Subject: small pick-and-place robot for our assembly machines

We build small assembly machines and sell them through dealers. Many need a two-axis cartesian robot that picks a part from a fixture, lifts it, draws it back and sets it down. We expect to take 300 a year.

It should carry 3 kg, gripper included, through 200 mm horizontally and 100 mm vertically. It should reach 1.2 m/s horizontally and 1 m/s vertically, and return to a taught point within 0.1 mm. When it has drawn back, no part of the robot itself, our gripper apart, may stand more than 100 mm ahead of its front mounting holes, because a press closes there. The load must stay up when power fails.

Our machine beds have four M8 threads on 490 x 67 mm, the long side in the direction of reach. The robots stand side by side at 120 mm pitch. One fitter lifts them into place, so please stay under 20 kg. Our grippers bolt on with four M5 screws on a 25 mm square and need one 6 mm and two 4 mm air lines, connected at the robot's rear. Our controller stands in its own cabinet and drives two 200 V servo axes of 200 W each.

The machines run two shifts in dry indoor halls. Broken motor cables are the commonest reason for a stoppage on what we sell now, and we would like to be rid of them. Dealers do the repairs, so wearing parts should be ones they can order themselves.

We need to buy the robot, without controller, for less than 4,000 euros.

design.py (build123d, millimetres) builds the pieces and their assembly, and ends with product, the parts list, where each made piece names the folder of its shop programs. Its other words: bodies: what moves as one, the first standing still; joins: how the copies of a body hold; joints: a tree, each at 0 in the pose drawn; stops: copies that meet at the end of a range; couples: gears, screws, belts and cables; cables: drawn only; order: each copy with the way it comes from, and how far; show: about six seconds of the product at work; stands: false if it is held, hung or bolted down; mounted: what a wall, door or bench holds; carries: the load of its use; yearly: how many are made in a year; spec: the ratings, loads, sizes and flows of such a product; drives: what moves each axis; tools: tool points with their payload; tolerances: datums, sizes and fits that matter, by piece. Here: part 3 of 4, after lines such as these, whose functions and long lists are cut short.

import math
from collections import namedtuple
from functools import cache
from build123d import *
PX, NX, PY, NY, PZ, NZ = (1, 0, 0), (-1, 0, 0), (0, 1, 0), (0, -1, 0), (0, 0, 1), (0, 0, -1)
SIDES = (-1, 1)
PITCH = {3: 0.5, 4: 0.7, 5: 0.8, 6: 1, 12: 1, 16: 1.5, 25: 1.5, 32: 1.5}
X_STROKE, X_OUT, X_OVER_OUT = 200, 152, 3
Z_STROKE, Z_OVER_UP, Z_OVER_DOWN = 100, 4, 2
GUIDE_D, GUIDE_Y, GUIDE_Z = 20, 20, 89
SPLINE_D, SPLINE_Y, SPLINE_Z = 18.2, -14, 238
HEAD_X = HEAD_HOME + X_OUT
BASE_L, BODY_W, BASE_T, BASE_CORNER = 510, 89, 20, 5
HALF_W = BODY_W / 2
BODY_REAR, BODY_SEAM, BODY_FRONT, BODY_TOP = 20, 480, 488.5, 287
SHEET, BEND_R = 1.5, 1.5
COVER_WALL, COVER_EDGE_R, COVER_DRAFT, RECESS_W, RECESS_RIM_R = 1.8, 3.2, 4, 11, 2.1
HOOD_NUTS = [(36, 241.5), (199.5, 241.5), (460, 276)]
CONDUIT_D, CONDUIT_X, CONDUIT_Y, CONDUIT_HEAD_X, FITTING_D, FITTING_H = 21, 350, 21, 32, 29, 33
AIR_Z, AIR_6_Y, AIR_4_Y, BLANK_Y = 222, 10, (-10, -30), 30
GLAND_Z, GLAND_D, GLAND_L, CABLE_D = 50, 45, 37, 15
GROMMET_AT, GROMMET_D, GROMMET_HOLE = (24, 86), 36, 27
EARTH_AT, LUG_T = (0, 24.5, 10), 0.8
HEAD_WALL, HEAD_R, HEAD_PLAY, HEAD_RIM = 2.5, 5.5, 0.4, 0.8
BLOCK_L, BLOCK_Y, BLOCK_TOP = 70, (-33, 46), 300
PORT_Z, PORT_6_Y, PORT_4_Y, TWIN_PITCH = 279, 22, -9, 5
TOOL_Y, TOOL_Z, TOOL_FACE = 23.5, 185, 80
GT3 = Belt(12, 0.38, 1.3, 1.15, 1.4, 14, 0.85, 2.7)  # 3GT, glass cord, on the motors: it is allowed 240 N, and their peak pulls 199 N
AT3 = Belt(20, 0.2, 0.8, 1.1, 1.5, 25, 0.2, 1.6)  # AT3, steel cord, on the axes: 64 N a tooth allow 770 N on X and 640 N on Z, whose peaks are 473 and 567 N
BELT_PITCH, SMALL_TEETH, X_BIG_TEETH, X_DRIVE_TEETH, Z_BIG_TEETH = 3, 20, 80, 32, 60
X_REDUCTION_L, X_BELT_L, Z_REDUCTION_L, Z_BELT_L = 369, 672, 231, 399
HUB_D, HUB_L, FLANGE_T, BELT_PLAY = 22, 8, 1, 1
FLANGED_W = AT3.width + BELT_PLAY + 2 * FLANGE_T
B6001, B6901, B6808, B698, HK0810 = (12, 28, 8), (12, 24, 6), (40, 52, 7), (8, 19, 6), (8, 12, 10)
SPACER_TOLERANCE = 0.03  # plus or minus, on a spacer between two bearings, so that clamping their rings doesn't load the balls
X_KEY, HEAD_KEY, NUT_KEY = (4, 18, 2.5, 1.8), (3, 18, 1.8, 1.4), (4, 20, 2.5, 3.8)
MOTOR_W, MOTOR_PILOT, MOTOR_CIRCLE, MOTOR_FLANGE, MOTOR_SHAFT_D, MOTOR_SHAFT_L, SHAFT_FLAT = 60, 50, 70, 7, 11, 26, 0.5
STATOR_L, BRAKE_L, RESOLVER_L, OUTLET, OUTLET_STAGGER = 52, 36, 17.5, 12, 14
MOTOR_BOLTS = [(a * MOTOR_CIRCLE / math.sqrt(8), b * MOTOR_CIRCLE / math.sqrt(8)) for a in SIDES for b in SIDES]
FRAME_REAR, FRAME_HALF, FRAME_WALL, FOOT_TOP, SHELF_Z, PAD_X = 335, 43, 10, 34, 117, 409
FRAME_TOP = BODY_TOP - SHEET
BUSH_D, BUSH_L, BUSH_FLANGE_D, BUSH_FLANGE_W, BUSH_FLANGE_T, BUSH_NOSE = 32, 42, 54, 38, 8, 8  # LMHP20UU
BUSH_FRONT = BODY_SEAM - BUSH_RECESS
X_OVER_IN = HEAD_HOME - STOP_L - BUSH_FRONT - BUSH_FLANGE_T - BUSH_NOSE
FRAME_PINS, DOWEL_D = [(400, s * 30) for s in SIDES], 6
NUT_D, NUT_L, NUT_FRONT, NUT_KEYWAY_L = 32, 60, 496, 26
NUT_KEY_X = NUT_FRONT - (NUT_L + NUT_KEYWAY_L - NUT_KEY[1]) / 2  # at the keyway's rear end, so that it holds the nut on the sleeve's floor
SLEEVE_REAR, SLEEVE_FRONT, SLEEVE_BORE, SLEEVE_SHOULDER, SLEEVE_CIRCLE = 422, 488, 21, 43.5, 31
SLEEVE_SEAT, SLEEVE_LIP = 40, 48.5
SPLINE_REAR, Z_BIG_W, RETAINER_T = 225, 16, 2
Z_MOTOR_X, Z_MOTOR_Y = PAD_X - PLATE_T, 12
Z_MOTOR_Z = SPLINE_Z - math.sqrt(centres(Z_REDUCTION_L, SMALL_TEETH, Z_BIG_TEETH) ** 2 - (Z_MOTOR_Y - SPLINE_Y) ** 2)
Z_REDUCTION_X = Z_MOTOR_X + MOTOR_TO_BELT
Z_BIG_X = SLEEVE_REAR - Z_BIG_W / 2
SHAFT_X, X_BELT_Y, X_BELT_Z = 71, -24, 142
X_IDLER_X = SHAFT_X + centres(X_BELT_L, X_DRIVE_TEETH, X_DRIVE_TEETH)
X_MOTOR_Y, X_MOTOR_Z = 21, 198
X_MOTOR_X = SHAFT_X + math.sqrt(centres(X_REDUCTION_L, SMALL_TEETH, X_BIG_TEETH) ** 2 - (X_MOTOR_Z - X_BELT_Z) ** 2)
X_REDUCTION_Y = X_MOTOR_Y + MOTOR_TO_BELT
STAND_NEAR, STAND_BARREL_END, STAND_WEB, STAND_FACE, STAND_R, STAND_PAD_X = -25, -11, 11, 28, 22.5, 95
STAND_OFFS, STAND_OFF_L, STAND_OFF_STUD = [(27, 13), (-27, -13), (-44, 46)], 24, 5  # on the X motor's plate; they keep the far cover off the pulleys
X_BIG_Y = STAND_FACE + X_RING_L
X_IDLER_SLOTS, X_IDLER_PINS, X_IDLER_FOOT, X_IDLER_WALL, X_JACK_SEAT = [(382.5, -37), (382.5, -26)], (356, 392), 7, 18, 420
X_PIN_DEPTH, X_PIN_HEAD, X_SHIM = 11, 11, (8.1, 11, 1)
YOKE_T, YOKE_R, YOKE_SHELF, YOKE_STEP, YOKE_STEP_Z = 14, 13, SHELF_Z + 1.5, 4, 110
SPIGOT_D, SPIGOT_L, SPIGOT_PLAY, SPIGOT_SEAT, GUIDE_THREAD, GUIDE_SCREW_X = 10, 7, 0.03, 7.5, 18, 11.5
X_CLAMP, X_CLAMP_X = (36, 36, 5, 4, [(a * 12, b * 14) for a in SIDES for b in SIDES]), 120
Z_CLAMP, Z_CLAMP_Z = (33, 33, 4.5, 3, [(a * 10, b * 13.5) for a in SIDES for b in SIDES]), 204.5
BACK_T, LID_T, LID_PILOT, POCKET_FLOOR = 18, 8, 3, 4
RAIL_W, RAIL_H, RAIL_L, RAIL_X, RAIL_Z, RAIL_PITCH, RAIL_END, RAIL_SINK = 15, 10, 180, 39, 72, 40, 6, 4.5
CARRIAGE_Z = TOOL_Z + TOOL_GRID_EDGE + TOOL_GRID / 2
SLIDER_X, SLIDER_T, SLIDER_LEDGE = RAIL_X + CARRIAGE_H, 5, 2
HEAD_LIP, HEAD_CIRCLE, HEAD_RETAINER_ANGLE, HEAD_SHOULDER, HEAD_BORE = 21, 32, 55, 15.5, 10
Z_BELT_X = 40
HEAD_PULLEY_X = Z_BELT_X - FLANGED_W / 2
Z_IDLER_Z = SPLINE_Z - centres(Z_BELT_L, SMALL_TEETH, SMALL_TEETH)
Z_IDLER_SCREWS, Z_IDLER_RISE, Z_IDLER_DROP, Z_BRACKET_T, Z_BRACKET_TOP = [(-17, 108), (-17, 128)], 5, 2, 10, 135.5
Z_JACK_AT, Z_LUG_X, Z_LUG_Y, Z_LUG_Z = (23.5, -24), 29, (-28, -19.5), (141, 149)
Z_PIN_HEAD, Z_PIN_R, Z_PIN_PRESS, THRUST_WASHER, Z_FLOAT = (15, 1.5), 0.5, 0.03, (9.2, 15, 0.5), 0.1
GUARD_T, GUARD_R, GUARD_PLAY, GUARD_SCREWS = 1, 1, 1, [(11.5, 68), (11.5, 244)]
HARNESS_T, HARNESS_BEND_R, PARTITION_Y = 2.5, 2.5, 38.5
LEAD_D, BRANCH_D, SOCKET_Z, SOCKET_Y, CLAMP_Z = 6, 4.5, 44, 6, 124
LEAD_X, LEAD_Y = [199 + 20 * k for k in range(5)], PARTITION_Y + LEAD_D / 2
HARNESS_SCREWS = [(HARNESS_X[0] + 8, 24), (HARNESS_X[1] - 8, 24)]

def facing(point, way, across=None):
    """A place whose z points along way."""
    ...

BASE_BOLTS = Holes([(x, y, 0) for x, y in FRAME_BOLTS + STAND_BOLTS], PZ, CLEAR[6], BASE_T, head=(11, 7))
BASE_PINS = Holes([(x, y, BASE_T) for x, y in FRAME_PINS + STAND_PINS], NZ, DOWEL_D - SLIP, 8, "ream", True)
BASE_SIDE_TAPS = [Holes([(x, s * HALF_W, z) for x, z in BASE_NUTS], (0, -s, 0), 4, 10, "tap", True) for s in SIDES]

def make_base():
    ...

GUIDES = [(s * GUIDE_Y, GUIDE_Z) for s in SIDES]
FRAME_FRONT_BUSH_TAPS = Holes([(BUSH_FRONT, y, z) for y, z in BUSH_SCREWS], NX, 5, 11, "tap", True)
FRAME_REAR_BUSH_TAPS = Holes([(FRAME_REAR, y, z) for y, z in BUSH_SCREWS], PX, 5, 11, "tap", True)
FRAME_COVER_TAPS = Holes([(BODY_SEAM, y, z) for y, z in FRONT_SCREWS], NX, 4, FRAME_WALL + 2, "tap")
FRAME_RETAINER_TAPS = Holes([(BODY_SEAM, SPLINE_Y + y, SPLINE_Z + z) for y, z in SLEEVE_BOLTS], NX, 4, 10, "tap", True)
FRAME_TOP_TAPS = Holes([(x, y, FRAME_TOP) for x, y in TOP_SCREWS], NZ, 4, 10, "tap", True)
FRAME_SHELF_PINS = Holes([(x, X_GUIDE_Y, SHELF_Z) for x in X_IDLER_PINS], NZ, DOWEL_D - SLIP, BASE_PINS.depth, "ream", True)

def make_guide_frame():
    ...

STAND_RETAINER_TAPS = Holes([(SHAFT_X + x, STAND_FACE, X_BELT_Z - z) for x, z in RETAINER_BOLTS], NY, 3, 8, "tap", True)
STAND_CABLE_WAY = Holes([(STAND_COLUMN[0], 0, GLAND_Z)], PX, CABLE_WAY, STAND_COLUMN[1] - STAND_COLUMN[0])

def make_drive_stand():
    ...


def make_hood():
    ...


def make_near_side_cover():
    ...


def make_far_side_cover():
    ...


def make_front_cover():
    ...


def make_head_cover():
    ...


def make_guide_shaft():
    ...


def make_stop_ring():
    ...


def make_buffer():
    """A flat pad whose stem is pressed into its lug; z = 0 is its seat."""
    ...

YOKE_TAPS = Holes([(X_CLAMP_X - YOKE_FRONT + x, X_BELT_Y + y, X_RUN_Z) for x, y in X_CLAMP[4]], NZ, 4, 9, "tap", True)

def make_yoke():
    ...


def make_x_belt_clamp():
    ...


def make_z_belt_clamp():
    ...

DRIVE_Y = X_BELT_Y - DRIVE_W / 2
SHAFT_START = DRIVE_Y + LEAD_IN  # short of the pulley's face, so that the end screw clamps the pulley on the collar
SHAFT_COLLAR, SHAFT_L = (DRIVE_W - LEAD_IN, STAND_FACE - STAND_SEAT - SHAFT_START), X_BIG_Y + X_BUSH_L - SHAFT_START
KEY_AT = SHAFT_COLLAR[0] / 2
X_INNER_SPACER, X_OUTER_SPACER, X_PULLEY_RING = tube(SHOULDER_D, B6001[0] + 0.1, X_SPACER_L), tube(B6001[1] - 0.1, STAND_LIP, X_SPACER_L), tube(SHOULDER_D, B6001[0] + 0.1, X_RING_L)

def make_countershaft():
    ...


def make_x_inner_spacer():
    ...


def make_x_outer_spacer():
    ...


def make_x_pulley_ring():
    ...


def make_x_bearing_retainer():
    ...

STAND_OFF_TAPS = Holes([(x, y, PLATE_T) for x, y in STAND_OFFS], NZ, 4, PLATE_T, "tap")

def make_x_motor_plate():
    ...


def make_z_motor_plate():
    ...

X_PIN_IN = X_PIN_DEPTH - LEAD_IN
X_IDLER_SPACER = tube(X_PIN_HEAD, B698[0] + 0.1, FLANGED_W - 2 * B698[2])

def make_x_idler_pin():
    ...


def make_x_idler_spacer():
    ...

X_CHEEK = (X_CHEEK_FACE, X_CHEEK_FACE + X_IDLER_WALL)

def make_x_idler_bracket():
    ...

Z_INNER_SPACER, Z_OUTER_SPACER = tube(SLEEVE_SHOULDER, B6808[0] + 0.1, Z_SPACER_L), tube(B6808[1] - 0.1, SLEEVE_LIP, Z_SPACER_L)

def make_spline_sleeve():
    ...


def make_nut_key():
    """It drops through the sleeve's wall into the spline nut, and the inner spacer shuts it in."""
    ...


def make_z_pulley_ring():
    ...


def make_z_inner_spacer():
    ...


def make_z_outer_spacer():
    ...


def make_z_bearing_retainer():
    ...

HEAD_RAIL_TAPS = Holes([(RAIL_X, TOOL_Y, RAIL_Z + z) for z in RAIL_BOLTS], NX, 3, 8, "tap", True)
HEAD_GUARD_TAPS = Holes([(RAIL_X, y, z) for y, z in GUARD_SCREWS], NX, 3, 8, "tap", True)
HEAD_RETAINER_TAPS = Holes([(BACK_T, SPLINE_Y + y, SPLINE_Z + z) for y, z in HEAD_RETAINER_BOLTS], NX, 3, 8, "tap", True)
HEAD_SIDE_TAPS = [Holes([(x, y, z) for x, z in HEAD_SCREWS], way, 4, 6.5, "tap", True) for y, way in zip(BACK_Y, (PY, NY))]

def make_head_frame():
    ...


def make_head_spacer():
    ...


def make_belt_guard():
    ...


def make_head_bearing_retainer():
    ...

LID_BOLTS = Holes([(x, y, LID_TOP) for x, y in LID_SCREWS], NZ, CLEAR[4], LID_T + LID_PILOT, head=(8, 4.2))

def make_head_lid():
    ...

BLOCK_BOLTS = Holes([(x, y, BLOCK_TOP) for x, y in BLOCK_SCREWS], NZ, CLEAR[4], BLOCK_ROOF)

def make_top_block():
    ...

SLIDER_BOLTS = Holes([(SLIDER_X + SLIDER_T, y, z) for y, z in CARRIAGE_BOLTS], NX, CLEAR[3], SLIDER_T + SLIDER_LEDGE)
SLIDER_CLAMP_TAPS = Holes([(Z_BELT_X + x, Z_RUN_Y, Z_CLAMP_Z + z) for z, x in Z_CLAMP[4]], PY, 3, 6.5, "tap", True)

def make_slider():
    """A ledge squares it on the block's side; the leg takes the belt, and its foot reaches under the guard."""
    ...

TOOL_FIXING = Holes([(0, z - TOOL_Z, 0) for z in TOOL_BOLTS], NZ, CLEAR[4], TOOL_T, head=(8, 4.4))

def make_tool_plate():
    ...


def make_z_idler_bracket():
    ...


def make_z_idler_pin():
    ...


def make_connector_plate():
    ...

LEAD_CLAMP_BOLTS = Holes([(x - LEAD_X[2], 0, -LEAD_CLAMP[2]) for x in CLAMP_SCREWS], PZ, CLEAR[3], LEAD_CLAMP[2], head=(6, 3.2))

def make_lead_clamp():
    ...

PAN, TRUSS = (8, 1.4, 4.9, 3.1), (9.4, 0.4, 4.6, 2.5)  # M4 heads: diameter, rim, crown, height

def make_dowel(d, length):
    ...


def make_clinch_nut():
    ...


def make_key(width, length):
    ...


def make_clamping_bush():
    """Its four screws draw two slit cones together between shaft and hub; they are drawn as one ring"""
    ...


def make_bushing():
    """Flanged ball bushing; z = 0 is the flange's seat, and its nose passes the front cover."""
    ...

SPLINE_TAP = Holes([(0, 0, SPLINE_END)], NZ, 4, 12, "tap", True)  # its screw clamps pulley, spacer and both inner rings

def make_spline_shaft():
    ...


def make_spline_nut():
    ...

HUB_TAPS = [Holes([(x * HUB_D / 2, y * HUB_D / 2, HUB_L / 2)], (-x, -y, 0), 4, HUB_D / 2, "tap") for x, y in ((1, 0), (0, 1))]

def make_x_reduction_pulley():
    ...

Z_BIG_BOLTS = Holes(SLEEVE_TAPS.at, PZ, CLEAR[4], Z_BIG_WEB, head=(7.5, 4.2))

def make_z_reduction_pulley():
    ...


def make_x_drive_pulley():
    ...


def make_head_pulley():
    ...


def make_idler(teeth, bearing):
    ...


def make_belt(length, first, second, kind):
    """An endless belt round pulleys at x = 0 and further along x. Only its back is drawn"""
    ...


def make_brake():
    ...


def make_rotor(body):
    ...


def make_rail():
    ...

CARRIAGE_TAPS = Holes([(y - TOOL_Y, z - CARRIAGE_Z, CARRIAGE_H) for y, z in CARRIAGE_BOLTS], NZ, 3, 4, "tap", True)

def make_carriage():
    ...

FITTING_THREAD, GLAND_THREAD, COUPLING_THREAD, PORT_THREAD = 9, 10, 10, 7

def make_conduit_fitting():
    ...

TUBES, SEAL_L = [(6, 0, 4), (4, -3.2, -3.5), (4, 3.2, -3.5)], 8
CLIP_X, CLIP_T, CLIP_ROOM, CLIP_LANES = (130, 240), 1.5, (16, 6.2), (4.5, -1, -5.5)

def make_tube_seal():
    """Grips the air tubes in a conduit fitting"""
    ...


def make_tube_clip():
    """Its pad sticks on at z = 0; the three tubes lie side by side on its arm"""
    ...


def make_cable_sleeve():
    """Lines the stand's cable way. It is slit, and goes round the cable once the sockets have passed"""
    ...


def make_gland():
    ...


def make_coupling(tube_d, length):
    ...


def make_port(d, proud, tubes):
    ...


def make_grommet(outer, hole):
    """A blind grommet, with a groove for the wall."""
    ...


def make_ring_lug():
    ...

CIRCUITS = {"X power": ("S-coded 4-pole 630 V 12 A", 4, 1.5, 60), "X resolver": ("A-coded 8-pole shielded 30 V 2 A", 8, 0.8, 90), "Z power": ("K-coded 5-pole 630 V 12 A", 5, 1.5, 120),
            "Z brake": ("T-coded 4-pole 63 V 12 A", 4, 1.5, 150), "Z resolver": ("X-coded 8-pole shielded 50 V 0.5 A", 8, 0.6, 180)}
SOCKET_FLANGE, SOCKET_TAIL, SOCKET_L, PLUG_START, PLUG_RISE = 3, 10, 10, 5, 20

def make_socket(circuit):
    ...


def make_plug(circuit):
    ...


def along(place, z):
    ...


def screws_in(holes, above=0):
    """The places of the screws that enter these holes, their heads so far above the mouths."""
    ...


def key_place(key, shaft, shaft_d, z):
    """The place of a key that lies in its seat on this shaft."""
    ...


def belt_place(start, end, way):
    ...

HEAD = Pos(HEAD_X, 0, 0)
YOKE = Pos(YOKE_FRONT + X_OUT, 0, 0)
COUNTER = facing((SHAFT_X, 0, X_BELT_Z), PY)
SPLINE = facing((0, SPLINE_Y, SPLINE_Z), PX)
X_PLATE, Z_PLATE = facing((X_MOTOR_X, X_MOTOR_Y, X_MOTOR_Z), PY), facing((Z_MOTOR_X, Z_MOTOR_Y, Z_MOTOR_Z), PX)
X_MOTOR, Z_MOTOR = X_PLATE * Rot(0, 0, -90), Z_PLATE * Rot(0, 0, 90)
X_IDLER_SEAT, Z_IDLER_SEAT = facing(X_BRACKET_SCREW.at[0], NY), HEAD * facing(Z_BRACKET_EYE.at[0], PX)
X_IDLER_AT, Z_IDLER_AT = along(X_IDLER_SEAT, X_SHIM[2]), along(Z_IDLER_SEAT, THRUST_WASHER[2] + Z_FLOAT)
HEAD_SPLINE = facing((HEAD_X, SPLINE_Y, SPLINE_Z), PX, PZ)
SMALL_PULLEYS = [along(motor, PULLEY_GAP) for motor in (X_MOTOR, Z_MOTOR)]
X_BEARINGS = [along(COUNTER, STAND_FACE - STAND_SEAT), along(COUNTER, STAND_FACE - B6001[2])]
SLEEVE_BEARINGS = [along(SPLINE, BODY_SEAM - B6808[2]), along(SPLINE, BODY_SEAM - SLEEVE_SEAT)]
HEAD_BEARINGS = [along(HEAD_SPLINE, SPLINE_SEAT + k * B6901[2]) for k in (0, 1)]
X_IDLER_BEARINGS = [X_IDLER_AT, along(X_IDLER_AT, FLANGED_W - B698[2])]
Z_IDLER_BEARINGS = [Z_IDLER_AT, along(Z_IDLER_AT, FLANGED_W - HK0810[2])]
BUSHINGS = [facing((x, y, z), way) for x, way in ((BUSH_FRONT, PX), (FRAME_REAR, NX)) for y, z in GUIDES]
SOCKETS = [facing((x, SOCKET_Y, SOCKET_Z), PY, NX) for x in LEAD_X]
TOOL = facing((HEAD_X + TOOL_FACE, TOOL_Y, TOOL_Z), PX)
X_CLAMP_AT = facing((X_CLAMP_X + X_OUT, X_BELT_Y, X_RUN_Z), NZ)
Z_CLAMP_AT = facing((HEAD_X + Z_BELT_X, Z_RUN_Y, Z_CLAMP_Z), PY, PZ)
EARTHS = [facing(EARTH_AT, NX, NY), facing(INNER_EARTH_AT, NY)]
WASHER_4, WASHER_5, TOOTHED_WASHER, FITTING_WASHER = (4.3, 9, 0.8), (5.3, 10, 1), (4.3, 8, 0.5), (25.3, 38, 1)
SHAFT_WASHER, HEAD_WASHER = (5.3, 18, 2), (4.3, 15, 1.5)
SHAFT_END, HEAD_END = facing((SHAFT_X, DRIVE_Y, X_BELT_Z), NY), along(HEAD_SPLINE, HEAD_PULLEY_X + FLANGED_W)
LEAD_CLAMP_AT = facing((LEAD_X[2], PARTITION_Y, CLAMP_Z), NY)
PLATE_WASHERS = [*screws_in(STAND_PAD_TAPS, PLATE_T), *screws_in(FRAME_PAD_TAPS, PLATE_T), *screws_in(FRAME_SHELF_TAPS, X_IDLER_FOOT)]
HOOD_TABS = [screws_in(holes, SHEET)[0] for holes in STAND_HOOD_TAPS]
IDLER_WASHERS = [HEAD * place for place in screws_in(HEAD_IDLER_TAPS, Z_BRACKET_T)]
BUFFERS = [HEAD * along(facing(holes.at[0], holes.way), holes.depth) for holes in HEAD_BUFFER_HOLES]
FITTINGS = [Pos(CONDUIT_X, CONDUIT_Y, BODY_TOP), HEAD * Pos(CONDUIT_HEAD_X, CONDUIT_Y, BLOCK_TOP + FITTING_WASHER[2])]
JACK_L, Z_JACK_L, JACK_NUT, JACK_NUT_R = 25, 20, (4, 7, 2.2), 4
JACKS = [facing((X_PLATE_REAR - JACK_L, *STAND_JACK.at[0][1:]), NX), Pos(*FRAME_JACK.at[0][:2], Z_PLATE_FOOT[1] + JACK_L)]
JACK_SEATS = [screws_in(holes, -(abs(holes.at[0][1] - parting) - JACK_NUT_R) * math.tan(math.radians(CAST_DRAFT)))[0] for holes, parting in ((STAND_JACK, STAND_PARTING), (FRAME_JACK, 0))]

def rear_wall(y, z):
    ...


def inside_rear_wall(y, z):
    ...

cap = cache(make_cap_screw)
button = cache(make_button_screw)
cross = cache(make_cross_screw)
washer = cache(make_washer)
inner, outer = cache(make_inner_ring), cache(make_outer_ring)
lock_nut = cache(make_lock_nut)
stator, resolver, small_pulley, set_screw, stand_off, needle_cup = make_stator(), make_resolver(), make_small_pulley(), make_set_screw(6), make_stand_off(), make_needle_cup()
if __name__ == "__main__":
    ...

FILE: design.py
    bushing, guide_shaft, stop_ring, buffer, dowel, clinch_nut = make_bushing(), make_guide_shaft(), make_stop_ring(), make_buffer(), make_dowel(DOWEL_D, 16), make_clinch_nut()
    fitting, tube_seal, tube_clip, coupling_4, lug = make_conduit_fitting(), make_tube_seal(), make_tube_clip(), make_coupling(4, 19), make_ring_lug()
    assembly = Compound(children=[
        Location() * make_base(),  # Base-1
        Location() * make_guide_frame(),  # Guide frame-1
        Location() * make_drive_stand(),  # Drive stand-1
        *[place * dowel for holes in (BASE_PINS, FRAME_SHELF_PINS) for place in screws_in(holes, -holes.depth)],  # Dowel
        *[place * cap(6, 25) for place in screws_in(BASE_BOLTS, -BASE_BOLTS.head[1])],  # Base screw
        *[place * bushing for place in BUSHINGS],  # Ball bushing
        *[place * button(5, 16) for holes in (FRAME_FRONT_BUSH_TAPS, FRAME_REAR_BUSH_TAPS) for place in screws_in(holes, BUSH_FLANGE_T)],  # Bushing screw
        Location() * make_hood(),  # Hood-1
        *[facing((x, s * FRAME_HALF, z), (0, -s, 0)) * clinch_nut for s in SIDES for x, z in HOOD_NUTS],  # Clinch nut
        *[place * cross(TRUSS, 10) for place in screws_in(FRAME_TOP_TAPS, SHEET) + [along(tab, TOOTHED_WASHER[2]) for tab in HOOD_TABS]],  # Hood screw
        *[place * washer(*TOOTHED_WASHER) for place in HOOD_TABS],  # Hood lock washer
        facing((0, -HALF_W, 0), NY) * make_near_side_cover(),  # Near side cover-1
        facing((0, HALF_W, 0), PY, NX) * make_far_side_cover(),  # Far side cover-1
        *[facing((x, s * (HALF_W + COVER_WALL), z), (0, s, 0)) * cross(PAN, 6) for s in SIDES for x, z in HOOD_NUTS],  # Upper cover screw
        *[place * cross(PAN, 10) for holes in BASE_SIDE_TAPS for place in screws_in(holes, COVER_WALL)],  # Lower cover screw
        facing((BODY_SEAM, 0, 0), PX) * make_front_cover(),  # Front cover-1
        *[place * cross(PAN, 10) for place in screws_in(FRAME_COVER_TAPS, COVER_WALL)],  # Front cover screw
        rear_wall(0, GLAND_Z) * make_gland(),  # Cable gland-1
        inside_rear_wall(0, GLAND_Z) * lock_nut(32, 38, 7),  # Gland nut-1
        rear_wall(*GROMMET_AT) * make_grommet(GROMMET_D, GROMMET_HOLE),  # Blind grommet-1
        rear_wall(BLANK_Y, AIR_Z) * make_grommet(19, 12.3),  # Blanking plug-1
        rear_wall(AIR_6_Y, AIR_Z) * make_coupling(6, 21),  # Air coupling 6 mm-1
        *[rear_wall(y, AIR_Z) * coupling_4 for y in AIR_4_Y],  # Air coupling 4 mm
        *[inside_rear_wall(y, AIR_Z) * lock_nut(12, 14, 4) for y in (AIR_6_Y, *AIR_4_Y)],  # Coupling nut
        FITTINGS[0] * fitting,  # Conduit fitting-1
        facing((CONDUIT_X, CONDUIT_Y, FRAME_TOP), NZ) * lock_nut(25, 32, 6),  # Conduit nut-1
        *[Pos(x, CONDUIT_Y, FRAME_TOP) * tube_clip for x in CLIP_X],  # Tube clip
        facing(STAND_CABLE_WAY.at[0], PX) * make_cable_sleeve(),  # Cable sleeve-1
        *[place * lug for place in EARTHS],  # Earth lug
        *[along(place, LUG_T) * washer(*TOOTHED_WASHER) for place in EARTHS],  # Earth lock washer
        *[along(place, LUG_T + TOOTHED_WASHER[2]) * cross(PAN, 8) for place in EARTHS],  # Earth screw
        Location() * make_connector_plate(),  # Connector plate-1
        *[Pos(x, y, BASE_T + HARNESS_T) * cross(PAN, 10) for x, y in HARNESS_SCREWS],  # Connector plate screw
        SOCKETS[0] * make_socket("X power"),  # X power socket-1
        SOCKETS[1] * make_socket("X resolver"),  # X resolver socket-1
        SOCKETS[2] * make_socket("Z power"),  # Z power socket-1
        SOCKETS[3] * make_socket("Z brake"),  # Z brake socket-1
        SOCKETS[4] * make_socket("Z resolver"),  # Z resolver socket-1
        *[place * lock_nut(12, 14, 4) for place in SOCKETS],  # Socket nut
        SOCKETS[0] * make_plug("X power"),  # X power plug-1
        SOCKETS[1] * make_plug("X resolver"),  # X resolver plug-1
        SOCKETS[2] * make_plug("Z power"),  # Z power plug-1
        SOCKETS[3] * make_plug("Z brake"),  # Z brake plug-1
        SOCKETS[4] * make_plug("Z resolver"),  # Z resolver plug-1
        LEAD_CLAMP_AT * make_lead_clamp(),  # Lead clamp-1
        *[LEAD_CLAMP_AT * place * cap(3, 10) for place in screws_in(LEAD_CLAMP_BOLTS, -LEAD_CLAMP_BOLTS.head[1])],  # Lead clamp screw
        X_MOTOR * stator,  # X motor stator-1
        along(X_MOTOR, -STATOR_L) * resolver,  # X resolver-1
        X_MOTOR * make_rotor(STATOR_L + RESOLVER_L),  # X motor rotor-1
        Z_MOTOR * stator,  # Z motor stator-1
        along(Z_MOTOR, -STATOR_L) * make_brake(),  # Z brake-1
        along(Z_MOTOR, -STATOR_L - BRAKE_L) * resolver,  # Z resolver-1
        Z_MOTOR * make_rotor(STATOR_L + BRAKE_L + RESOLVER_L),  # Z motor rotor-1
        X_PLATE * make_x_motor_plate(),  # X motor plate-1
        *[X_PLATE * place * stand_off for place in screws_in(STAND_OFF_TAPS)],  # Cover stand-off
        Z_PLATE * make_z_motor_plate(),  # Z motor plate-1
        *[motor * facing((x, y, -MOTOR_FLANGE), NZ) * cap(5, 12) for motor in (X_MOTOR, Z_MOTOR) for x, y in MOTOR_BOLTS],  # Motor screw
        *[place * washer(*WASHER_5) for place in PLATE_WASHERS],  # Slot washer
        *[along(place, WASHER_5[2]) * cap(5, 16) for place in PLATE_WASHERS[:-2]],  # Motor plate screw
        *[along(place, WASHER_5[2]) * cap(5, 16) for place in PLATE_WASHERS[-2:]],  # X idler screw
        *[place * cap(4, JACK_L) for place in JACKS],  # Jack screw
        *[place * lock_nut(*JACK_NUT) for place in JACK_SEATS],  # Jack nut
        *[place * small_pulley for place in SMALL_PULLEYS],  # Small pulley
        *[pulley * place * set_screw for pulley in SMALL_PULLEYS for holes in HUB_TAPS for place in screws_in(holes)],  # Pulley set screw
        along(COUNTER, SHAFT_START) * make_countershaft(),  # Countershaft-1
        *[place * inner(B6001) for place in X_BEARINGS],  # Countershaft bearing inner
        *[place * outer(B6001) for place in X_BEARINGS],  # Countershaft bearing outer
        along(X_BEARINGS[0], B6001[2]) * make_x_inner_spacer(),  # X inner spacer-1
        along(X_BEARINGS[0], B6001[2]) * make_x_outer_spacer(),  # X outer spacer-1
        along(COUNTER, STAND_FACE) * make_x_bearing_retainer(),  # X bearing retainer-1
        *[place * button(3, 8) for place in screws_in(STAND_RETAINER_TAPS, RETAINER_T)],  # X retainer screw
        along(COUNTER, STAND_FACE) * make_x_pulley_ring(),  # X pulley ring-1
        along(COUNTER, X_BIG_Y) * make_x_reduction_pulley(),  # X reduction pulley-1
        along(COUNTER, X_BIG_Y) * make_clamping_bush(),  # Clamping bush-1
        key_place(X_KEY, COUNTER, B6001[0], SHAFT_START + KEY_AT) * make_key(*X_KEY[:2]),  # Key-1
        along(COUNTER, DRIVE_Y) * make_x_drive_pulley(),  # X drive pulley-1
        SHAFT_END * washer(*SHAFT_WASHER),  # Shaft washer-1
        along(SHAFT_END, SHAFT_WASHER[2]) * cap(5, 12),  # Shaft screw-1
        belt_place((X_MOTOR_X, X_REDUCTION_Y, X_MOTOR_Z), (SHAFT_X, X_REDUCTION_Y, X_BELT_Z), PY) * make_belt(X_REDUCTION_L, SMALL_TEETH, X_BIG_TEETH, GT3),  # X reduction belt-1
        along(COUNTER, X_BELT_Y) * make_belt(X_BELT_L, X_DRIVE_TEETH, X_DRIVE_TEETH, AT3),  # X belt-1
        Location() * make_x_idler_bracket(),  # X idler bracket-1
        facing((X_JACK_SEAT, X_BELT_Y, X_BELT_Z), PX) * cap(5, 30),  # X idler jack screw-1
        along(X_IDLER_SEAT, -X_PIN_IN) * make_x_idler_pin(),  # X idler pin-1
        X_IDLER_SEAT * washer(*X_SHIM),  # X idler shim-1
        facing((X_IDLER_X, X_CHEEK[1], X_BELT_Z), PY) * cap(4, 16),  # X pin screw-1
        X_IDLER_AT * make_idler(X_DRIVE_TEETH, B698),  # X idler-1
        *[place * inner(B698) for place in X_IDLER_BEARINGS],  # X idler bearing inner
        *[place * outer(B698) for place in X_IDLER_BEARINGS],  # X idler bearing outer
        along(X_IDLER_AT, B698[2]) * make_x_idler_spacer(),  # X idler spacer-1
        along(SPLINE, SLEEVE_REAR) * make_spline_sleeve(),  # Spline sleeve-1
        along(SPLINE, NUT_FRONT - NUT_L) * make_spline_nut(),  # Spline nut-1
        key_place(NUT_KEY, SPLINE, NUT_D, NUT_KEY_X) * make_nut_key(),  # Nut key-1
        *[place * inner(B6808) for place in SLEEVE_BEARINGS],  # Sleeve bearing inner
        *[place * outer(B6808) for place in SLEEVE_BEARINGS],  # Sleeve bearing outer
        along(SLEEVE_BEARINGS[1], B6808[2]) * make_z_inner_spacer(),  # Z inner spacer-1
        along(SLEEVE_BEARINGS[1], B6808[2]) * make_z_outer_spacer(),  # Z outer spacer-1
        along(SPLINE, BODY_SEAM) * make_z_bearing_retainer(),  # Z bearing retainer-1
        *[place * button(4, 10) for place in screws_in(FRAME_RETAINER_TAPS, RETAINER_T)],  # Z retainer screw
        along(SPLINE, Z_BIG_X + Z_BIG_W) * make_z_pulley_ring(),  # Z pulley ring-1
        along(SPLINE, Z_BIG_X) * make_z_reduction_pulley(),  # Z reduction pulley-1
        *[along(SPLINE, Z_BIG_X) * place * cap(4, 12) for place in screws_in(Z_BIG_BOLTS, -Z_BIG_BOLTS.head[1])],  # Z pulley screw
        belt_place((Z_REDUCTION_X, Z_MOTOR_Y, Z_MOTOR_Z), (Z_REDUCTION_X, SPLINE_Y, SPLINE_Z), PX) * make_belt(Z_REDUCTION_L, SMALL_TEETH, Z_BIG_TEETH, GT3),  # Z reduction belt-1
        *[YOKE * facing((0, y, z), PX) * guide_shaft for y, z in GUIDES],  # Guide shaft
        *[end * facing((0, y, z), way) * stop_ring for end, way in ((HEAD, NX), (YOKE, PX)) for y, z in GUIDES],  # Stop ring
        YOKE * make_yoke(),  # Yoke-1
        *[HEAD * facing((GUIDE_SCREW_X, y, z), PX) * cap(6, 20) for y, z in GUIDES],  # Guide screw
        *[YOKE * facing((-YOKE_T, y, z), NX) * cap(6, 20) for y, z in GUIDES],  # Guide screw
        X_CLAMP_AT * make_x_belt_clamp(),  # X belt clamp-1
        *[YOKE * place * cap(4, 12) for place in screws_in(YOKE_TAPS, X_CLAMP[2])],  # X clamp screw
        HEAD * make_head_frame(),  # Head frame-1
        HEAD_SPLINE * make_spline_shaft(),  # Spline shaft-1
        *[place * inner(B6901) for place in HEAD_BEARINGS],  # Head bearing inner
        *[place * outer(B6901) for place in HEAD_BEARINGS],  # Head bearing outer

        along(SPLINE, HEAD_X + BACK_T) * make_head_bearing_retainer(),  # Head bearing retainer-1
        *[HEAD * place * button(3, 8) for place in screws_in(HEAD_RETAINER_TAPS, RETAINER_T)],  # Head retainer screw
        along(HEAD_SPLINE, BACK_T) * make_head_spacer(),  # Head spacer-1
        key_place(HEAD_KEY, HEAD_SPLINE, HEAD_BORE, Z_BELT_X) * make_key(*HEAD_KEY[:2]),  # Head key-1
        along(HEAD_SPLINE, HEAD_PULLEY_X) * make_head_pulley(),  # Head pulley-1
        HEAD_END * washer(*HEAD_WASHER),  # Head pulley washer-1
        along(HEAD_END, HEAD_WASHER[2]) * button(4, 12),  # Head pulley screw-1
        HEAD * facing((RAIL_X, TOOL_Y, RAIL_Z), PX) * make_rail(),  # Z rail-1
        *[HEAD * place * cap(3, 12) for place in screws_in(HEAD_RAIL_TAPS, RAIL_H - RAIL_SINK)],  # Rail screw
        HEAD * make_belt_guard(),  # Belt guard-1
        *[HEAD * place * button(3, 8) for place in screws_in(HEAD_GUARD_TAPS, GUARD_T)],  # Guard screw
        HEAD * facing((RAIL_X, TOOL_Y, CARRIAGE_Z), PX) * make_carriage(),  # Z block-1
        HEAD * make_slider(),  # Slider-1
        *[HEAD * place * button(3, 8) for place in screws_in(SLIDER_BOLTS)],  # Slider screw
        Z_CLAMP_AT * make_z_belt_clamp(),  # Z belt clamp-1
        *[HEAD * place * button(3, 10) for place in screws_in(SLIDER_CLAMP_TAPS, Z_CLAMP[2])],  # Z clamp screw
        facing((HEAD_X + Z_BELT_X, SPLINE_Y, SPLINE_Z), PX, NZ) * make_belt(Z_BELT_L, SMALL_TEETH, SMALL_TEETH, AT3),  # Z belt-1
        HEAD * make_z_idler_bracket(),  # Z idler bracket-1
        along(Z_IDLER_SEAT, -Z_BRACKET_T) * make_z_idler_pin(),  # Z idler pin-1
        *[place * washer(*THRUST_WASHER) for place in (Z_IDLER_SEAT, along(Z_IDLER_AT, FLANGED_W + Z_FLOAT))],  # Z thrust washer
        Z_IDLER_AT * make_idler(SMALL_TEETH, HK0810),  # Z idler-1
        *[place * needle_cup for place in Z_IDLER_BEARINGS],  # Z idler bearing
        HEAD * Pos(*Z_JACK_AT, Z_BRACKET_TOP + Z_JACK_L) * cap(4, Z_JACK_L),  # Z idler jack screw-1
        *[place * washer(*WASHER_4) for place in IDLER_WASHERS],  # Z idler washer
        *[along(place, WASHER_4[2]) * button(4, 20) for place in IDLER_WASHERS],  # Z idler screw
        *[place * buffer for place in BUFFERS],  # Buffer
        HEAD * make_head_lid(),  # Head lid-1
        *[HEAD * place * cap(4, 16) for place in screws_in(LID_BOLTS, -LID_BOLTS.head[1])],  # Lid screw
        facing((HEAD_X, 0, 0), PX) * make_head_cover(),  # Head cover-1
        *[HEAD * place * cross(TRUSS, 8) for holes in HEAD_SIDE_TAPS for place in screws_in(holes, HEAD_WALL + HEAD_PLAY)],  # Head cover screw
        HEAD * make_top_block(),  # Top block-1
        *[HEAD * place * cross(TRUSS, 40) for place in screws_in(BLOCK_BOLTS)],  # Top block screw
        HEAD * Pos(CONDUIT_HEAD_X, CONDUIT_Y, BLOCK_TOP) * washer(*FITTING_WASHER),  # Fitting washer-1
        FITTINGS[1] * fitting,  # Conduit fitting-2
        *[along(place, 6 - SEAL_L) * tube_seal for place in FITTINGS],  # Tube seal
        HEAD * facing((BLOCK_L, PORT_6_Y, PORT_Z), PX) * make_port(25, 4, [(0, 6)]),  # Air port 6 mm-1
        HEAD * facing((BLOCK_L, PORT_4_Y, PORT_Z), PX) * make_port(21, 2.5, [(s * TWIN_PITCH / 2, 4) for s in SIDES]),  # Twin air port 4 mm-1
        TOOL * make_tool_plate(),  # Tool plate-1
        *[TOOL * place * cap(4, 12) for place in screws_in(TOOL_FIXING, -TOOL_FIXING.head[1])],  # Tool plate screw
    ])


# ======== The product
def copies(name, *numbers):
    return [f"{name}-{n}" for n in numbers or (1,)]


def series(name, last, first=1):
    return copies(name, *range(first, last + 1))


def one_each(*names):
    return [f"{name}-1" for name in names]


def made(name, material, finish):
    return {name: {"folder": name.lower().replace(" ", "_"), "material": material, "finish": finish}}


def bought(what, *names, **more):
    return {name: {"bought": what, **more} for name in names}


def connectors(circuit):
    rating = CIRCUITS[circuit][0]
    return {**bought(f"M12 panel socket {rating}", f"{circuit} socket", finish="nickel", material="brass", grams=14, threads=[thread(True, 12, -HARNESS_T, SOCKET_L)]),
            **bought(f"M12 angled plug {rating}", f"{circuit} plug", finish="black plastic", material="PA6", grams=16, threads=[thread(False, 12, PLUG_START, SOCKET_L)])}


def truss_screw(name, length, grams):
    return bought(f"truss head screw JIS B 1111 M4x{length}", name, finish="zinc steel", material="steel", grams=grams, threads=[thread(True, 4, 0, -length)])


def thread(male, d, start, end, pitch=None):
    return {"male": male, "d": d, "pitch": pitch or PITCH[d], "from": [0, 0, start], "to": [0, 0, end]}


def tapped(*patterns):
    return [{"male": False, "d": h.d, "pitch": PITCH[h.d], "from": list(p), "to": [a + h.depth * w for a, w in zip(p, h.way)]} for h in patterns for p in h.at]


def spacer_length(spacer):
    """A spacer's two faces share the tolerance of its length."""
    outside, inside = spacer
    r, length = (outside[1][0] + inside[1][0]) / 4, outside[-1][1]
    return {"datums": [[r, 0, 0]], "features": [{"at": [r, 0, z], "place": SPACER_TOLERANCE / 2} for z in (0, length)]}


def put(names, way, travel=60, **more):
    return {"put": [names] if isinstance(names, str) else names, "from": list(way), "travel": travel, **more}


def first(name):
    return {"put": [name]}


def looped(belt):
    return {"put": [belt], "in_place": "wound"}


def rings(bearing, n):
    return [f"{bearing} inner-{n}", f"{bearing} outer-{n}"]


def spin(name, on, at, axis):
    return {"name": name, "type": "hinge", "on": on, "moves": name, "at": list(at), "axis": list(axis)}


def motor_steps(axis, n, parts, way, screws, *more):
    back = tuple(-v for v in way)
    return [{"group": f"{axis} motor", "steps": [{"put": one_each(*parts)}, put(f"Small pulley-{n}", way, 30), put(f"Pulley set screw-{2 * n - 1}", screws[0], 15), put(f"Pulley set screw-{2 * n}", screws[1], 15),
                                                 put(f"{axis} motor plate-1", way, 35), put(series("Motor screw", 4 * n, 4 * n - 3), back, 130), *more]}]


def jack_steps(n, way):
    return [{"group": f"jack {n}", "steps": [first(f"Jack screw-{n}"), put(f"Jack nut-{n}", tuple(-v for v in way), JACK_L)]}, put(f"@jack {n}", way, 30)]


def lead(*points, d=LEAD_D, finish="black rubber", body="frame"):
    return {"d": d, "finish": finish, "through": [[body, list(p), list(way)] for p, way in points]}


def down_to_plug(k, z):
    """The end of a motor's lead: over to the far side, down through the clamp and into its plug."""
    bend = 4 * LEAD_D
    return [((LEAD_X[k], LEAD_Y - bend, z), PY), ((LEAD_X[k], LEAD_Y, z - bend), NZ), ((LEAD_X[k], LEAD_Y, CLAMP_Z), NZ), ((LEAD_X[k], LEAD_Y, SOCKET_Z + PLUG_RISE), NZ)]


def z_lead(k, behind, z):
    y = Z_MOTOR_Y - (MOTOR_W + OUTLET) / 2
    return lead(((Z_MOTOR_X - behind + 2, y, z), NX), ((LEAD_X[k] + 20, y, z), NX), ((LEAD_X[k], y + 20, z), PY), *down_to_plug(k, z))


# The conduit's arch: the body that each point follows, its x and z, and its slope from upright.
HEAD_CONDUIT_X = HEAD_X + CONDUIT_HEAD_X
ARCH = [("frame", CONDUIT_X, BODY_TOP + FITTING_H, 0), ("frame", CONDUIT_X + 35, 483, 31), ("arm", HEAD_CONDUIT_X - 64, 481, 143), ("arm", HEAD_CONDUIT_X, BLOCK_TOP + FITTING_H, 180)]


def arch(outward=0, aside=0):
    """A line along the conduit, so far from its middle."""
    slopes = [(math.sin(math.radians(a)), math.cos(math.radians(a))) for *_, a in ARCH]
    return [[body, [x - outward * up, CONDUIT_Y + aside, z + outward * on], [on, 0, up]] for (body, x, z, _), (on, up) in zip(ARCH, slopes)]


def air_tube(k, start_y, port_y, port_z):
    """From a rear coupling through the clips under the hood, through the conduit and round the top block's pocket to its port."""
    d, outward, aside = TUBES[k]
    bend, y, level = 3.2 * d, CONDUIT_Y + aside, 256 + 2 * outward
    rise, drop = CONDUIT_X - outward, HEAD_CONDUIT_X + outward
    clipped = [((x + s * 10, CONDUIT_Y + CLIP_LANES[k], FRAME_TOP - CLIP_T - CLIP_ROOM[1] / 2), PX) for x, s in zip(CLIP_X, SIDES)]
    before = lead(((BODY_REAR + COUPLING_THREAD, start_y, AIR_Z), PX), *clipped, ((rise - bend, y, level), PX), ((rise, y, level + bend), PZ))
    sideways = [((drop, y - bend, port_z), NY)] if abs(port_y - y) > bend else []
    after = lead(((drop, y, port_z + bend), NZ), *sideways, ((drop + bend, port_y, port_z), PX), ((HEAD_X + BLOCK_L - PORT_THREAD, port_y, port_z), PX), ((HEAD_X + BLOCK_L, port_y, port_z), PX), body="arm")
    return {"d": d, "finish": "blue plastic", "through": before["through"] + arch(outward, aside) + after["through"]}


ALU, STEEL, TURNING_STEEL = "aluminium 6061-T6", "steel DC01", "free-cutting steel 11SMnPb30"
BLUE, WHITE, AMBER = "#7aa5d2", "#ecebe6", "#c08a28 plastic"
X_SERVO, Z_SERVO = "AC servo motor 200 V 200 W with resolver", "AC servo motor 200 V 200 W with resolver and 24 V brake"
MOTOR_RATED, MOTOR_PEAK, MOTOR_RPM, BELT_EFFICIENCY = 0.64, 1.9, 3600, 0.95
X_LEAD, Z_LEAD = X_DRIVE_TEETH * BELT_PITCH * SMALL_TEETH / X_BIG_TEETH, SMALL_TEETH * BELT_PITCH * SMALL_TEETH / Z_BIG_TEETH
TRUNK_END, LANES = (90, 0, GLAND_Z), [(-22 - (k % 3) * (BRANCH_D + 0.5), SOCKET_Z - (k // 3) * (BRANCH_D + 0.5)) for k in range(5)]
# Each range is the working stroke and the overtravel to the stops.
X_RANGE, Z_RANGE = [-X_OUT - X_OVER_IN, X_STROKE - X_OUT + X_OVER_OUT], [-Z_OVER_UP, Z_STROKE + Z_OVER_DOWN]
X_OUTLET = X_MOTOR_X + MOTOR_W / 2 + OUTLET / 2


def drive(joint, lead_mm, **more):
    thrust = math.tau * 1000 / lead_mm * BELT_EFFICIENCY
    return {"joint": joint, "by": one_each(f"{joint} motor stator", f"{joint} motor rotor"), "rated": round(MOTOR_RATED * thrust), "peak": round(MOTOR_PEAK * thrust), "speed": lead_mm * MOTOR_RPM / 60, **more}


X_DRIVE, Z_DRIVE = drive("X", X_LEAD), drive("Z", Z_LEAD, brake=True)

product = {
    "name": "Two-axis servo pick-and-place robot",
    "yearly": 300,
    "pieces": {
        **made("Base", ALU, "black anodised"),
        **made("Guide frame", "aluminium A356", "aluminium"),
        **made("Drive stand", "aluminium A356", "aluminium"),
        **made("Hood", STEEL, BLUE + " paint"),
        **made("Near side cover", "ABS", WHITE + " plastic"),
        **made("Far side cover", "ABS", WHITE + " plastic"),
        **made("Front cover", "ABS", BLUE + " plastic"),
        **made("Head cover", "ABS", WHITE + " plastic"),
        **made("Top block", ALU, WHITE + " paint"),
        **made("Tool plate", ALU, "black anodised"),
        **made("Guide shaft", "hardened shaft steel", "steel"),
        **made("Z idler pin", "case-hardening steel 16MnCr5", "steel"),
        **made("Stop ring", "TPU", AMBER),
        **made("Buffer", "TPU", AMBER),
        **made("Lead clamp", "acetal (POM)", "black plastic"),
        **made("Connector plate", "galvanised steel DX51D", "zinc steel"),
        **made("Belt guard", "galvanised steel DX51D", "zinc steel"),
        **{k: v for name in ("Yoke", "X belt clamp", "Z belt clamp", "X idler bracket", "Z idler bracket", "Head frame", "Head lid", "Slider") for k, v in made(name, ALU, "aluminium").items()},
        **{k: v for name in ("Countershaft", "Spline sleeve", "Nut key", "X idler pin") for k, v in made(name, "steel C45", "blackened steel").items()},
        **{k: v for name in ("X inner spacer", "X outer spacer", "X pulley ring", "X idler spacer", "Z inner spacer", "Z outer spacer", "Z pulley ring", "Head spacer")
           for k, v in made(name, TURNING_STEEL, "blackened steel").items()},
        **{k: v for name in ("X bearing retainer", "Z bearing retainer", "Head bearing retainer", "X motor plate", "Z motor plate") for k, v in made(name, "mild steel S235", "zinc steel").items()},
        **bought(X_SERVO, "X motor stator", finish="black paint", material="aluminium", grams=640),
        **bought(X_SERVO, "X motor rotor", finish="steel", material="steel", grams=200),
        **bought(X_SERVO, "X resolver", finish="dark grey plastic", material="ABS", grams=90),
        **bought(Z_SERVO, "Z motor stator", finish="black paint", material="aluminium", grams=640),
        **bought(Z_SERVO, "Z motor rotor", finish="steel", material="steel", grams=230),
        **bought(Z_SERVO, "Z brake", finish="blackened steel", material="steel", grams=440),
        **bought(Z_SERVO, "Z resolver", finish="dark grey plastic", material="ABS", grams=90),
        **bought("ball spline size 20", "Spline shaft", finish="steel", material="steel", grams=590, threads=tapped(SPLINE_TAP)),
        **bought("ball spline size 20", "Spline nut", finish="blackened steel", material="steel", grams=200),
        **bought("flanged linear ball bushing LMHP20UU", "Ball bushing", finish="blackened steel", material="steel", grams=145),
        **bought("miniature linear guide MGN15H 180 long", "Z rail", finish="steel", material="steel", grams=190),
        **bought("miniature linear guide MGN15H 180 long", "Z block", finish="steel", material="steel", grams=92, threads=tapped(CARRIAGE_TAPS)),
        **bought("BEARING 6001", "Countershaft bearing inner", "Countershaft bearing outer"),
        **bought("BEARING 6901", "Head bearing inner", "Head bearing outer"),
        **bought("BEARING 698", "X idler bearing inner", "X idler bearing outer"),
        **bought("sealed drawn cup needle bearing HK0810-RS, static rating 2.6 kN", "Z idler bearing", finish="steel", material="steel", grams=3),
        **bought("sealed ball bearing 6808", "Sleeve bearing inner", finish="steel", material="steel", grams=13),
        **bought("sealed ball bearing 6808", "Sleeve bearing outer", finish="steel", material="steel", grams=20),
        **bought("keyless clamping bush 12 x 22 x 13, 14 N m", "Clamping bush", finish="steel", material="steel", grams=25),
        **bought("flanged timing pulley 3GT 20 teeth, bore 11", "Small pulley", finish="steel", material="steel", grams=36, threads=tapped(*[h._replace(depth=(HUB_D - MOTOR_SHAFT_D) / 2) for h in HUB_TAPS])),
        **bought("timing pulley 3GT 80 teeth, bore 22", "X reduction pulley", finish="aluminium", material="aluminium", grams=150),
        **bought("timing pulley 3GT 60 teeth, bored and drilled to order", "Z reduction pulley", finish="aluminium", material="aluminium", grams=66),
        **bought("timing pulley AT3 32 teeth, bore 12 with keyway", "X drive pulley", finish="steel", material="steel", grams=88),
        **bought("flanged timing pulley AT3 20 teeth, bore 10 with keyway", "Head pulley", finish="steel", material="steel", grams=29),
        **bought("flanged idler pulley AT3 32 teeth", "X idler", finish="aluminium", material="aluminium", grams=26),
        **bought("flanged idler pulley AT3 20 teeth", "Z idler", finish="aluminium", material="aluminium", grams=9),
        **bought("timing belt 369-3GT-12", "X reduction belt", finish="black rubber", material="rubber", grams=11),
        **bought("timing belt 231-3GT-12", "Z reduction belt", finish="black rubber", material="rubber", grams=7),
        **bought("endless polyurethane timing belt 20 AT3/672, steel cord", "X belt", finish="black rubber", material="TPU", grams=30),
        **bought("endless polyurethane timing belt 20 AT3/399, steel cord", "Z belt", finish="black rubber", material="TPU", grams=18),
        **bought("parallel key DIN 6885 4x4x18", "Key", finish="steel", material="steel", grams=2),
        **bought("parallel key DIN 6885 3x3x18", "Head key", finish="steel", material="steel", grams=1.2),
        **bought("cable gland M32x1.5 for 15 mm cable", "Cable gland", finish="black plastic", material="PA6", grams=45, threads=[thread(True, 32, 0, -GLAND_THREAD)]),
        **bought("lock nut M32x1.5", "Gland nut", finish="black plastic", material="PA6", grams=5, threads=[thread(False, 32, 0, 7)]),
        **bought("conduit fitting NW17 M25x1.5", "Conduit fitting", finish="black plastic", material="PA6", grams=13, threads=[thread(True, 25, 0, -FITTING_THREAD)]),
        **bought("multi-hole sealing insert for M25, one 6 and two 4 mm holes", "Tube seal", finish="black rubber", material="rubber", grams=2),
        **bought("self-adhesive cable clip 25 x 19", "Tube clip", finish="light grey plastic", material="PA6", grams=1.3),
        **bought("slit sleeve grommet for a 25 hole and 15 mm cable, 40 long", "Cable sleeve", finish="black rubber", material="rubber", grams=15),
        **bought("lock nut M25x1.5", "Conduit nut", finish="black plastic", material="PA6", grams=3, threads=[thread(False, 25, 0, 6)]),
        **bought("sealing washer for M25", "Fitting washer", finish="light grey plastic", material="PA6", grams=1),
        **bought("blind grommet for a 27 hole", "Blind grommet", finish="black rubber", material="rubber", grams=3),
        **bought("blind grommet for a 12 hole", "Blanking plug", finish="black rubber", material="rubber", grams=1),
        **bought("push-in bulkhead coupling for 6 mm tube", "Air coupling 6 mm", finish="nickel", material="brass", grams=16, threads=[thread(True, 12, 0, -COUPLING_THREAD)]),
        **bought("push-in bulkhead coupling for 4 mm tube", "Air coupling 4 mm", finish="black plastic", material="acetal (POM)", grams=5, threads=[thread(True, 12, 0, -COUPLING_THREAD)]),
        **bought("panel nut M12x1", "Coupling nut", "Socket nut", finish="nickel", material="brass", grams=2, threads=[thread(False, 12, 0, 4)]),
        **bought("flat tube gland M16x1.5 for one 6 mm tube", "Air port 6 mm", finish="black plastic", material="acetal (POM)", grams=5, threads=[thread(True, 16, 0, -PORT_THREAD)]),
        **bought("flat tube gland M16x1.5 for two 4 mm tubes", "Twin air port 4 mm", finish="black plastic", material="acetal (POM)", grams=4, threads=[thread(True, 16, 0, -PORT_THREAD)]),
        **{k: v for circuit in CIRCUITS for k, v in connectors(circuit).items()},
        **bought("earth ring terminal M4", "Earth lug", finish="tin", material="copper", grams=1),
        **bought("serrated lock washer DIN 6798 for M4", "Earth lock washer", "Hood lock washer", finish="zinc steel", material="steel", grams=0.1),
        **bought("hexagon stand-off M4 x 24", "Cover stand-off", finish="nickel", material="brass", grams=9, threads=[thread(True, 4, 0, -STAND_OFF_STUD)]),
        **truss_screw("Top block screw", 40, 4),
        **truss_screw("Hood screw", 10, 1.6),
        **truss_screw("Head cover screw", 8, 1.4),
        **bought("ISO2338 6x16", "Dowel"),
        **bought("CLINCH M4", "Clinch nut"),
        **bought("ISO4762 M6x25", "Base screw"),
        **bought("ISO4762 M6x20", "Guide screw"),
        **bought("ISO4762 M5x30", "X idler jack screw"),
        **bought("ISO4762 M5x16", "Motor plate screw", "X idler screw"),
        **bought("ISO4762 M5x12", "Motor screw", "Shaft screw"),
        **bought("ISO4762 M4x25", "Jack screw"),
        **bought("ISO4762 M4x20", "Z idler jack screw"),
        **bought("ISO4762 M4x16", "X pin screw", "Lid screw"),
        **bought("ISO4762 M4x12", "Z pulley screw", "X clamp screw", "Tool plate screw"),
        **bought("ISO4762 M3x12", "Rail screw"),
        **bought("ISO4762 M3x10", "Lead clamp screw"),
        **bought("ISO7380 M5x16", "Bushing screw"),
        **bought("ISO7380 M4x20", "Z idler screw"),
        **bought("ISO7380 M4x12", "Head pulley screw"),
        **bought("ISO7380 M4x10", "Z retainer screw"),
        **bought("ISO7380 M3x10", "Z clamp screw"),
        **bought("ISO7380 M3x8", "X retainer screw", "Head retainer screw", "Guard screw", "Slider screw"),
        **bought("ISO7045 M4x10", "Lower cover screw", "Front cover screw", "Connector plate screw"),
        **bought("ISO7045 M4x8", "Earth screw"),
        **bought("ISO7045 M4x6", "Upper cover screw"),
        **bought("ISO4026 M4x6", "Pulley set screw"),
        **bought("ISO4035 M4", "Jack nut"),
        **bought("ISO7089 M5", "Slot washer"),
        **bought("ISO7089 M4", "Z idler washer"),
        **bought("shaft end washer 5.3 x 18 x 2", "Shaft washer", finish="blackened steel", material="steel", grams=3.6),
        **bought("shaft end washer 4.3 x 15 x 1.5", "Head pulley washer", finish="blackened steel", material="steel", grams=1.9),
        **bought("shim ring 8 x 11 x 1", "X idler shim", finish="steel", material="steel", grams=0.3),
        **bought("plain thrust washer 9 x 15 x 0.5", "Z thrust washer", finish="dark grey plastic", material="acetal (POM)", grams=0.1),
    },
    "bodies": {
        "frame": ["Base-1"],
        "arm": [*one_each("Yoke", "X belt clamp", "Head frame", "Head bearing retainer", "Z rail", "Belt guard", "Z belt", "Z idler bracket", "Z idler pin", "Z idler jack screw", "Head lid", "Head cover", "Top block",
                          "Fitting washer", "Air port 6 mm", "Twin air port 4 mm"), "Conduit fitting-2", "Tube seal-2", *series("Rail screw", 5),
                *[c for name in ("Stop ring", "Guide screw", "X clamp screw", "Head cover screw") for c in series(name, 4)],
                *[c for name in ("Guide shaft", "Head bearing outer", "Head retainer screw", "Guard screw", "Z thrust washer", "Z idler washer", "Z idler screw", "Buffer", "Lid screw", "Top block screw") for c in series(name, 2)]],
        "slide": [*one_each("Z block", "Slider", "Z belt clamp", "Tool plate"), *series("Slider screw", 4), *series("Z clamp screw", 4), *series("Tool plate screw", 3)],
        "X rotor": ["X motor rotor-1", "Small pulley-1", *series("Pulley set screw", 2)],
        "countershaft": [*one_each("Countershaft", "X inner spacer", "X pulley ring", "X reduction pulley", "Clamping bush", "Key", "X drive pulley", "Shaft washer", "Shaft screw"),
                         *series("Countershaft bearing inner", 2)],
        "X idler": ["X idler-1", *series("X idler bearing outer", 2)],
        "Z rotor": ["Z motor rotor-1", "Small pulley-2", *series("Pulley set screw", 4, 3)],
        "spline nut": [*one_each("Spline nut", "Spline sleeve", "Nut key", "Z inner spacer", "Z pulley ring", "Z reduction pulley"), *series("Sleeve bearing inner", 2), *series("Z pulley screw", 4)],
        "spline shaft": [*one_each("Spline shaft", "Head spacer", "Head key", "Head pulley", "Head pulley washer", "Head pulley screw"), *series("Head bearing inner", 2)],
        "Z idler": ["Z idler-1", *series("Z idler bearing", 2)],
    },
    # Every set screw and idler jack screw, and every screw on the arm, the slide and the shafts, goes in with thread locker.
    "joins": [
        *[[pin, "Base-1", "press"] for pin in series("Dowel", 4)],
        *[[pin, "Guide frame-1", "press"] for pin in series("Dowel", 6, 5)],
        *[[nut, "Hood-1", "press"] for nut in series("Clinch nut", 6)],  # pressed in before the hood is coated, though listed after
        *[[f"Stop ring-{n}", f"Guide shaft-{2 - n % 2}", "press"] for n in range(1, 5)],
        *[[pad, "Head frame-1", "press"] for pad in series("Buffer", 2)],
        *[[ring, "X idler-1", "press"] for ring in series("X idler bearing outer", 2)],
        *[[cup, "Z idler-1", "press"] for cup in series("Z idler bearing", 2)],
        ["Z idler pin-1", "Z idler bracket-1", "press"],
        *[["Clamping bush-1", piece, "clamp"] for piece in one_each("Countershaft", "X reduction pulley")],
        *[[f"Tube seal-{n}", f"Conduit fitting-{n}", "press"] for n in (1, 2)],
        *[[clip, "Hood-1", "glue"] for clip in series("Tube clip", 2)],
        ["Cable sleeve-1", "Drive stand-1", "press"], ["Blind grommet-1", "Hood-1", "snap"], ["Blanking plug-1", "Hood-1", "snap"],
    ],
    "joints": [
        {"name": "X", "type": "slide", "on": "frame", "moves": "arm", "at": [BUSH_FRONT, 0, GUIDE_Z], "axis": list(PX), "range": X_RANGE},
        {"name": "Z", "type": "slide", "on": "arm", "moves": "slide", "at": [HEAD_X + SLIDER_X, TOOL_Y, CARRIAGE_Z], "axis": list(NZ), "range": Z_RANGE},
        spin("countershaft", "frame", (SHAFT_X, 0, X_BELT_Z), PY),
        spin("X idler", "frame", (X_IDLER_X, X_BELT_Y, X_BELT_Z), PY),
        spin("X rotor", "frame", (X_MOTOR_X, X_MOTOR_Y, X_MOTOR_Z), PY),
        spin("spline shaft", "arm", (HEAD_X + BACK_T, SPLINE_Y, SPLINE_Z), PX),
        spin("Z idler", "arm", (HEAD_X + Z_BELT_X, SPLINE_Y, Z_IDLER_Z), PX),
        spin("spline nut", "frame", (BODY_SEAM - SLEEVE_SEAT / 2, SPLINE_Y, SPLINE_Z), PX),
        spin("Z rotor", "frame", (Z_MOTOR_X, Z_MOTOR_Y, Z_MOTOR_Z), PX),
    ],
    "stops": [{"joint": "X", "at": X_RANGE[0], "between": ["Stop ring-1", "Ball bushing-1"]}, {"joint": "X", "at": X_RANGE[1], "between": ["Stop ring-3", "Ball bushing-3"]},
              {"joint": "Z", "at": Z_RANGE[0], "between": ["Slider-1", "Buffer-1"]}, {"joint": "Z", "at": Z_RANGE[1], "between": ["Slider-1", "Buffer-2"]}],
    "couples": [
        {"follows": "countershaft", "drive": "X", "ratio": -360 / (X_DRIVE_TEETH * BELT_PITCH), "between": ["X drive pulley-1", "X belt clamp-1"], "belt": "X belt-1"},
        {"follows": "X idler", "drive": "countershaft", "between": ["X idler-1", "X drive pulley-1"], "belt": "X belt-1"},
        {"follows": "X rotor", "drive": "countershaft", "between": ["Small pulley-1", "X reduction pulley-1"], "belt": "X reduction belt-1"},
        {"follows": "spline shaft", "drive": "Z", "ratio": -360 / (SMALL_TEETH * BELT_PITCH), "between": ["Head pulley-1", "Z belt clamp-1"], "belt": "Z belt-1"},
        {"follows": "Z idler", "drive": "spline shaft", "between": ["Z idler-1", "Head pulley-1"], "belt": "Z belt-1"},
        {"follows": "spline nut", "drive": "spline shaft", "ratio": 1, "between": ["Spline nut-1", "Spline shaft-1"]},
        {"follows": "Z rotor", "drive": "spline nut", "between": ["Small pulley-2", "Z reduction pulley-1"], "belt": "Z reduction belt-1"},
    ],
    "tolerances": {
        "X inner spacer": spacer_length(X_INNER_SPACER), "X outer spacer": spacer_length(X_OUTER_SPACER), "X idler spacer": spacer_length(X_IDLER_SPACER),
        "Z inner spacer": spacer_length(Z_INNER_SPACER), "Z outer spacer": spacer_length(Z_OUTER_SPACER),
        # Its inner rings turn under the belts' pull and no nut clamps them, so their ground seat holds them.
        "Countershaft": {"features": [{"at": [B6001[0] / 2, 0, SHAFT_COLLAR[1] + B6001[2] / 2], "size": "js5", "ra": 0.4}]},
    },
    "drives": [X_DRIVE, Z_DRIVE],
    "tools": [{"on": "Tool plate-1", "at": [HEAD_X + TOOL_FACE, TOOL_Y, CARRIAGE_Z], "payload_kg": 3}],
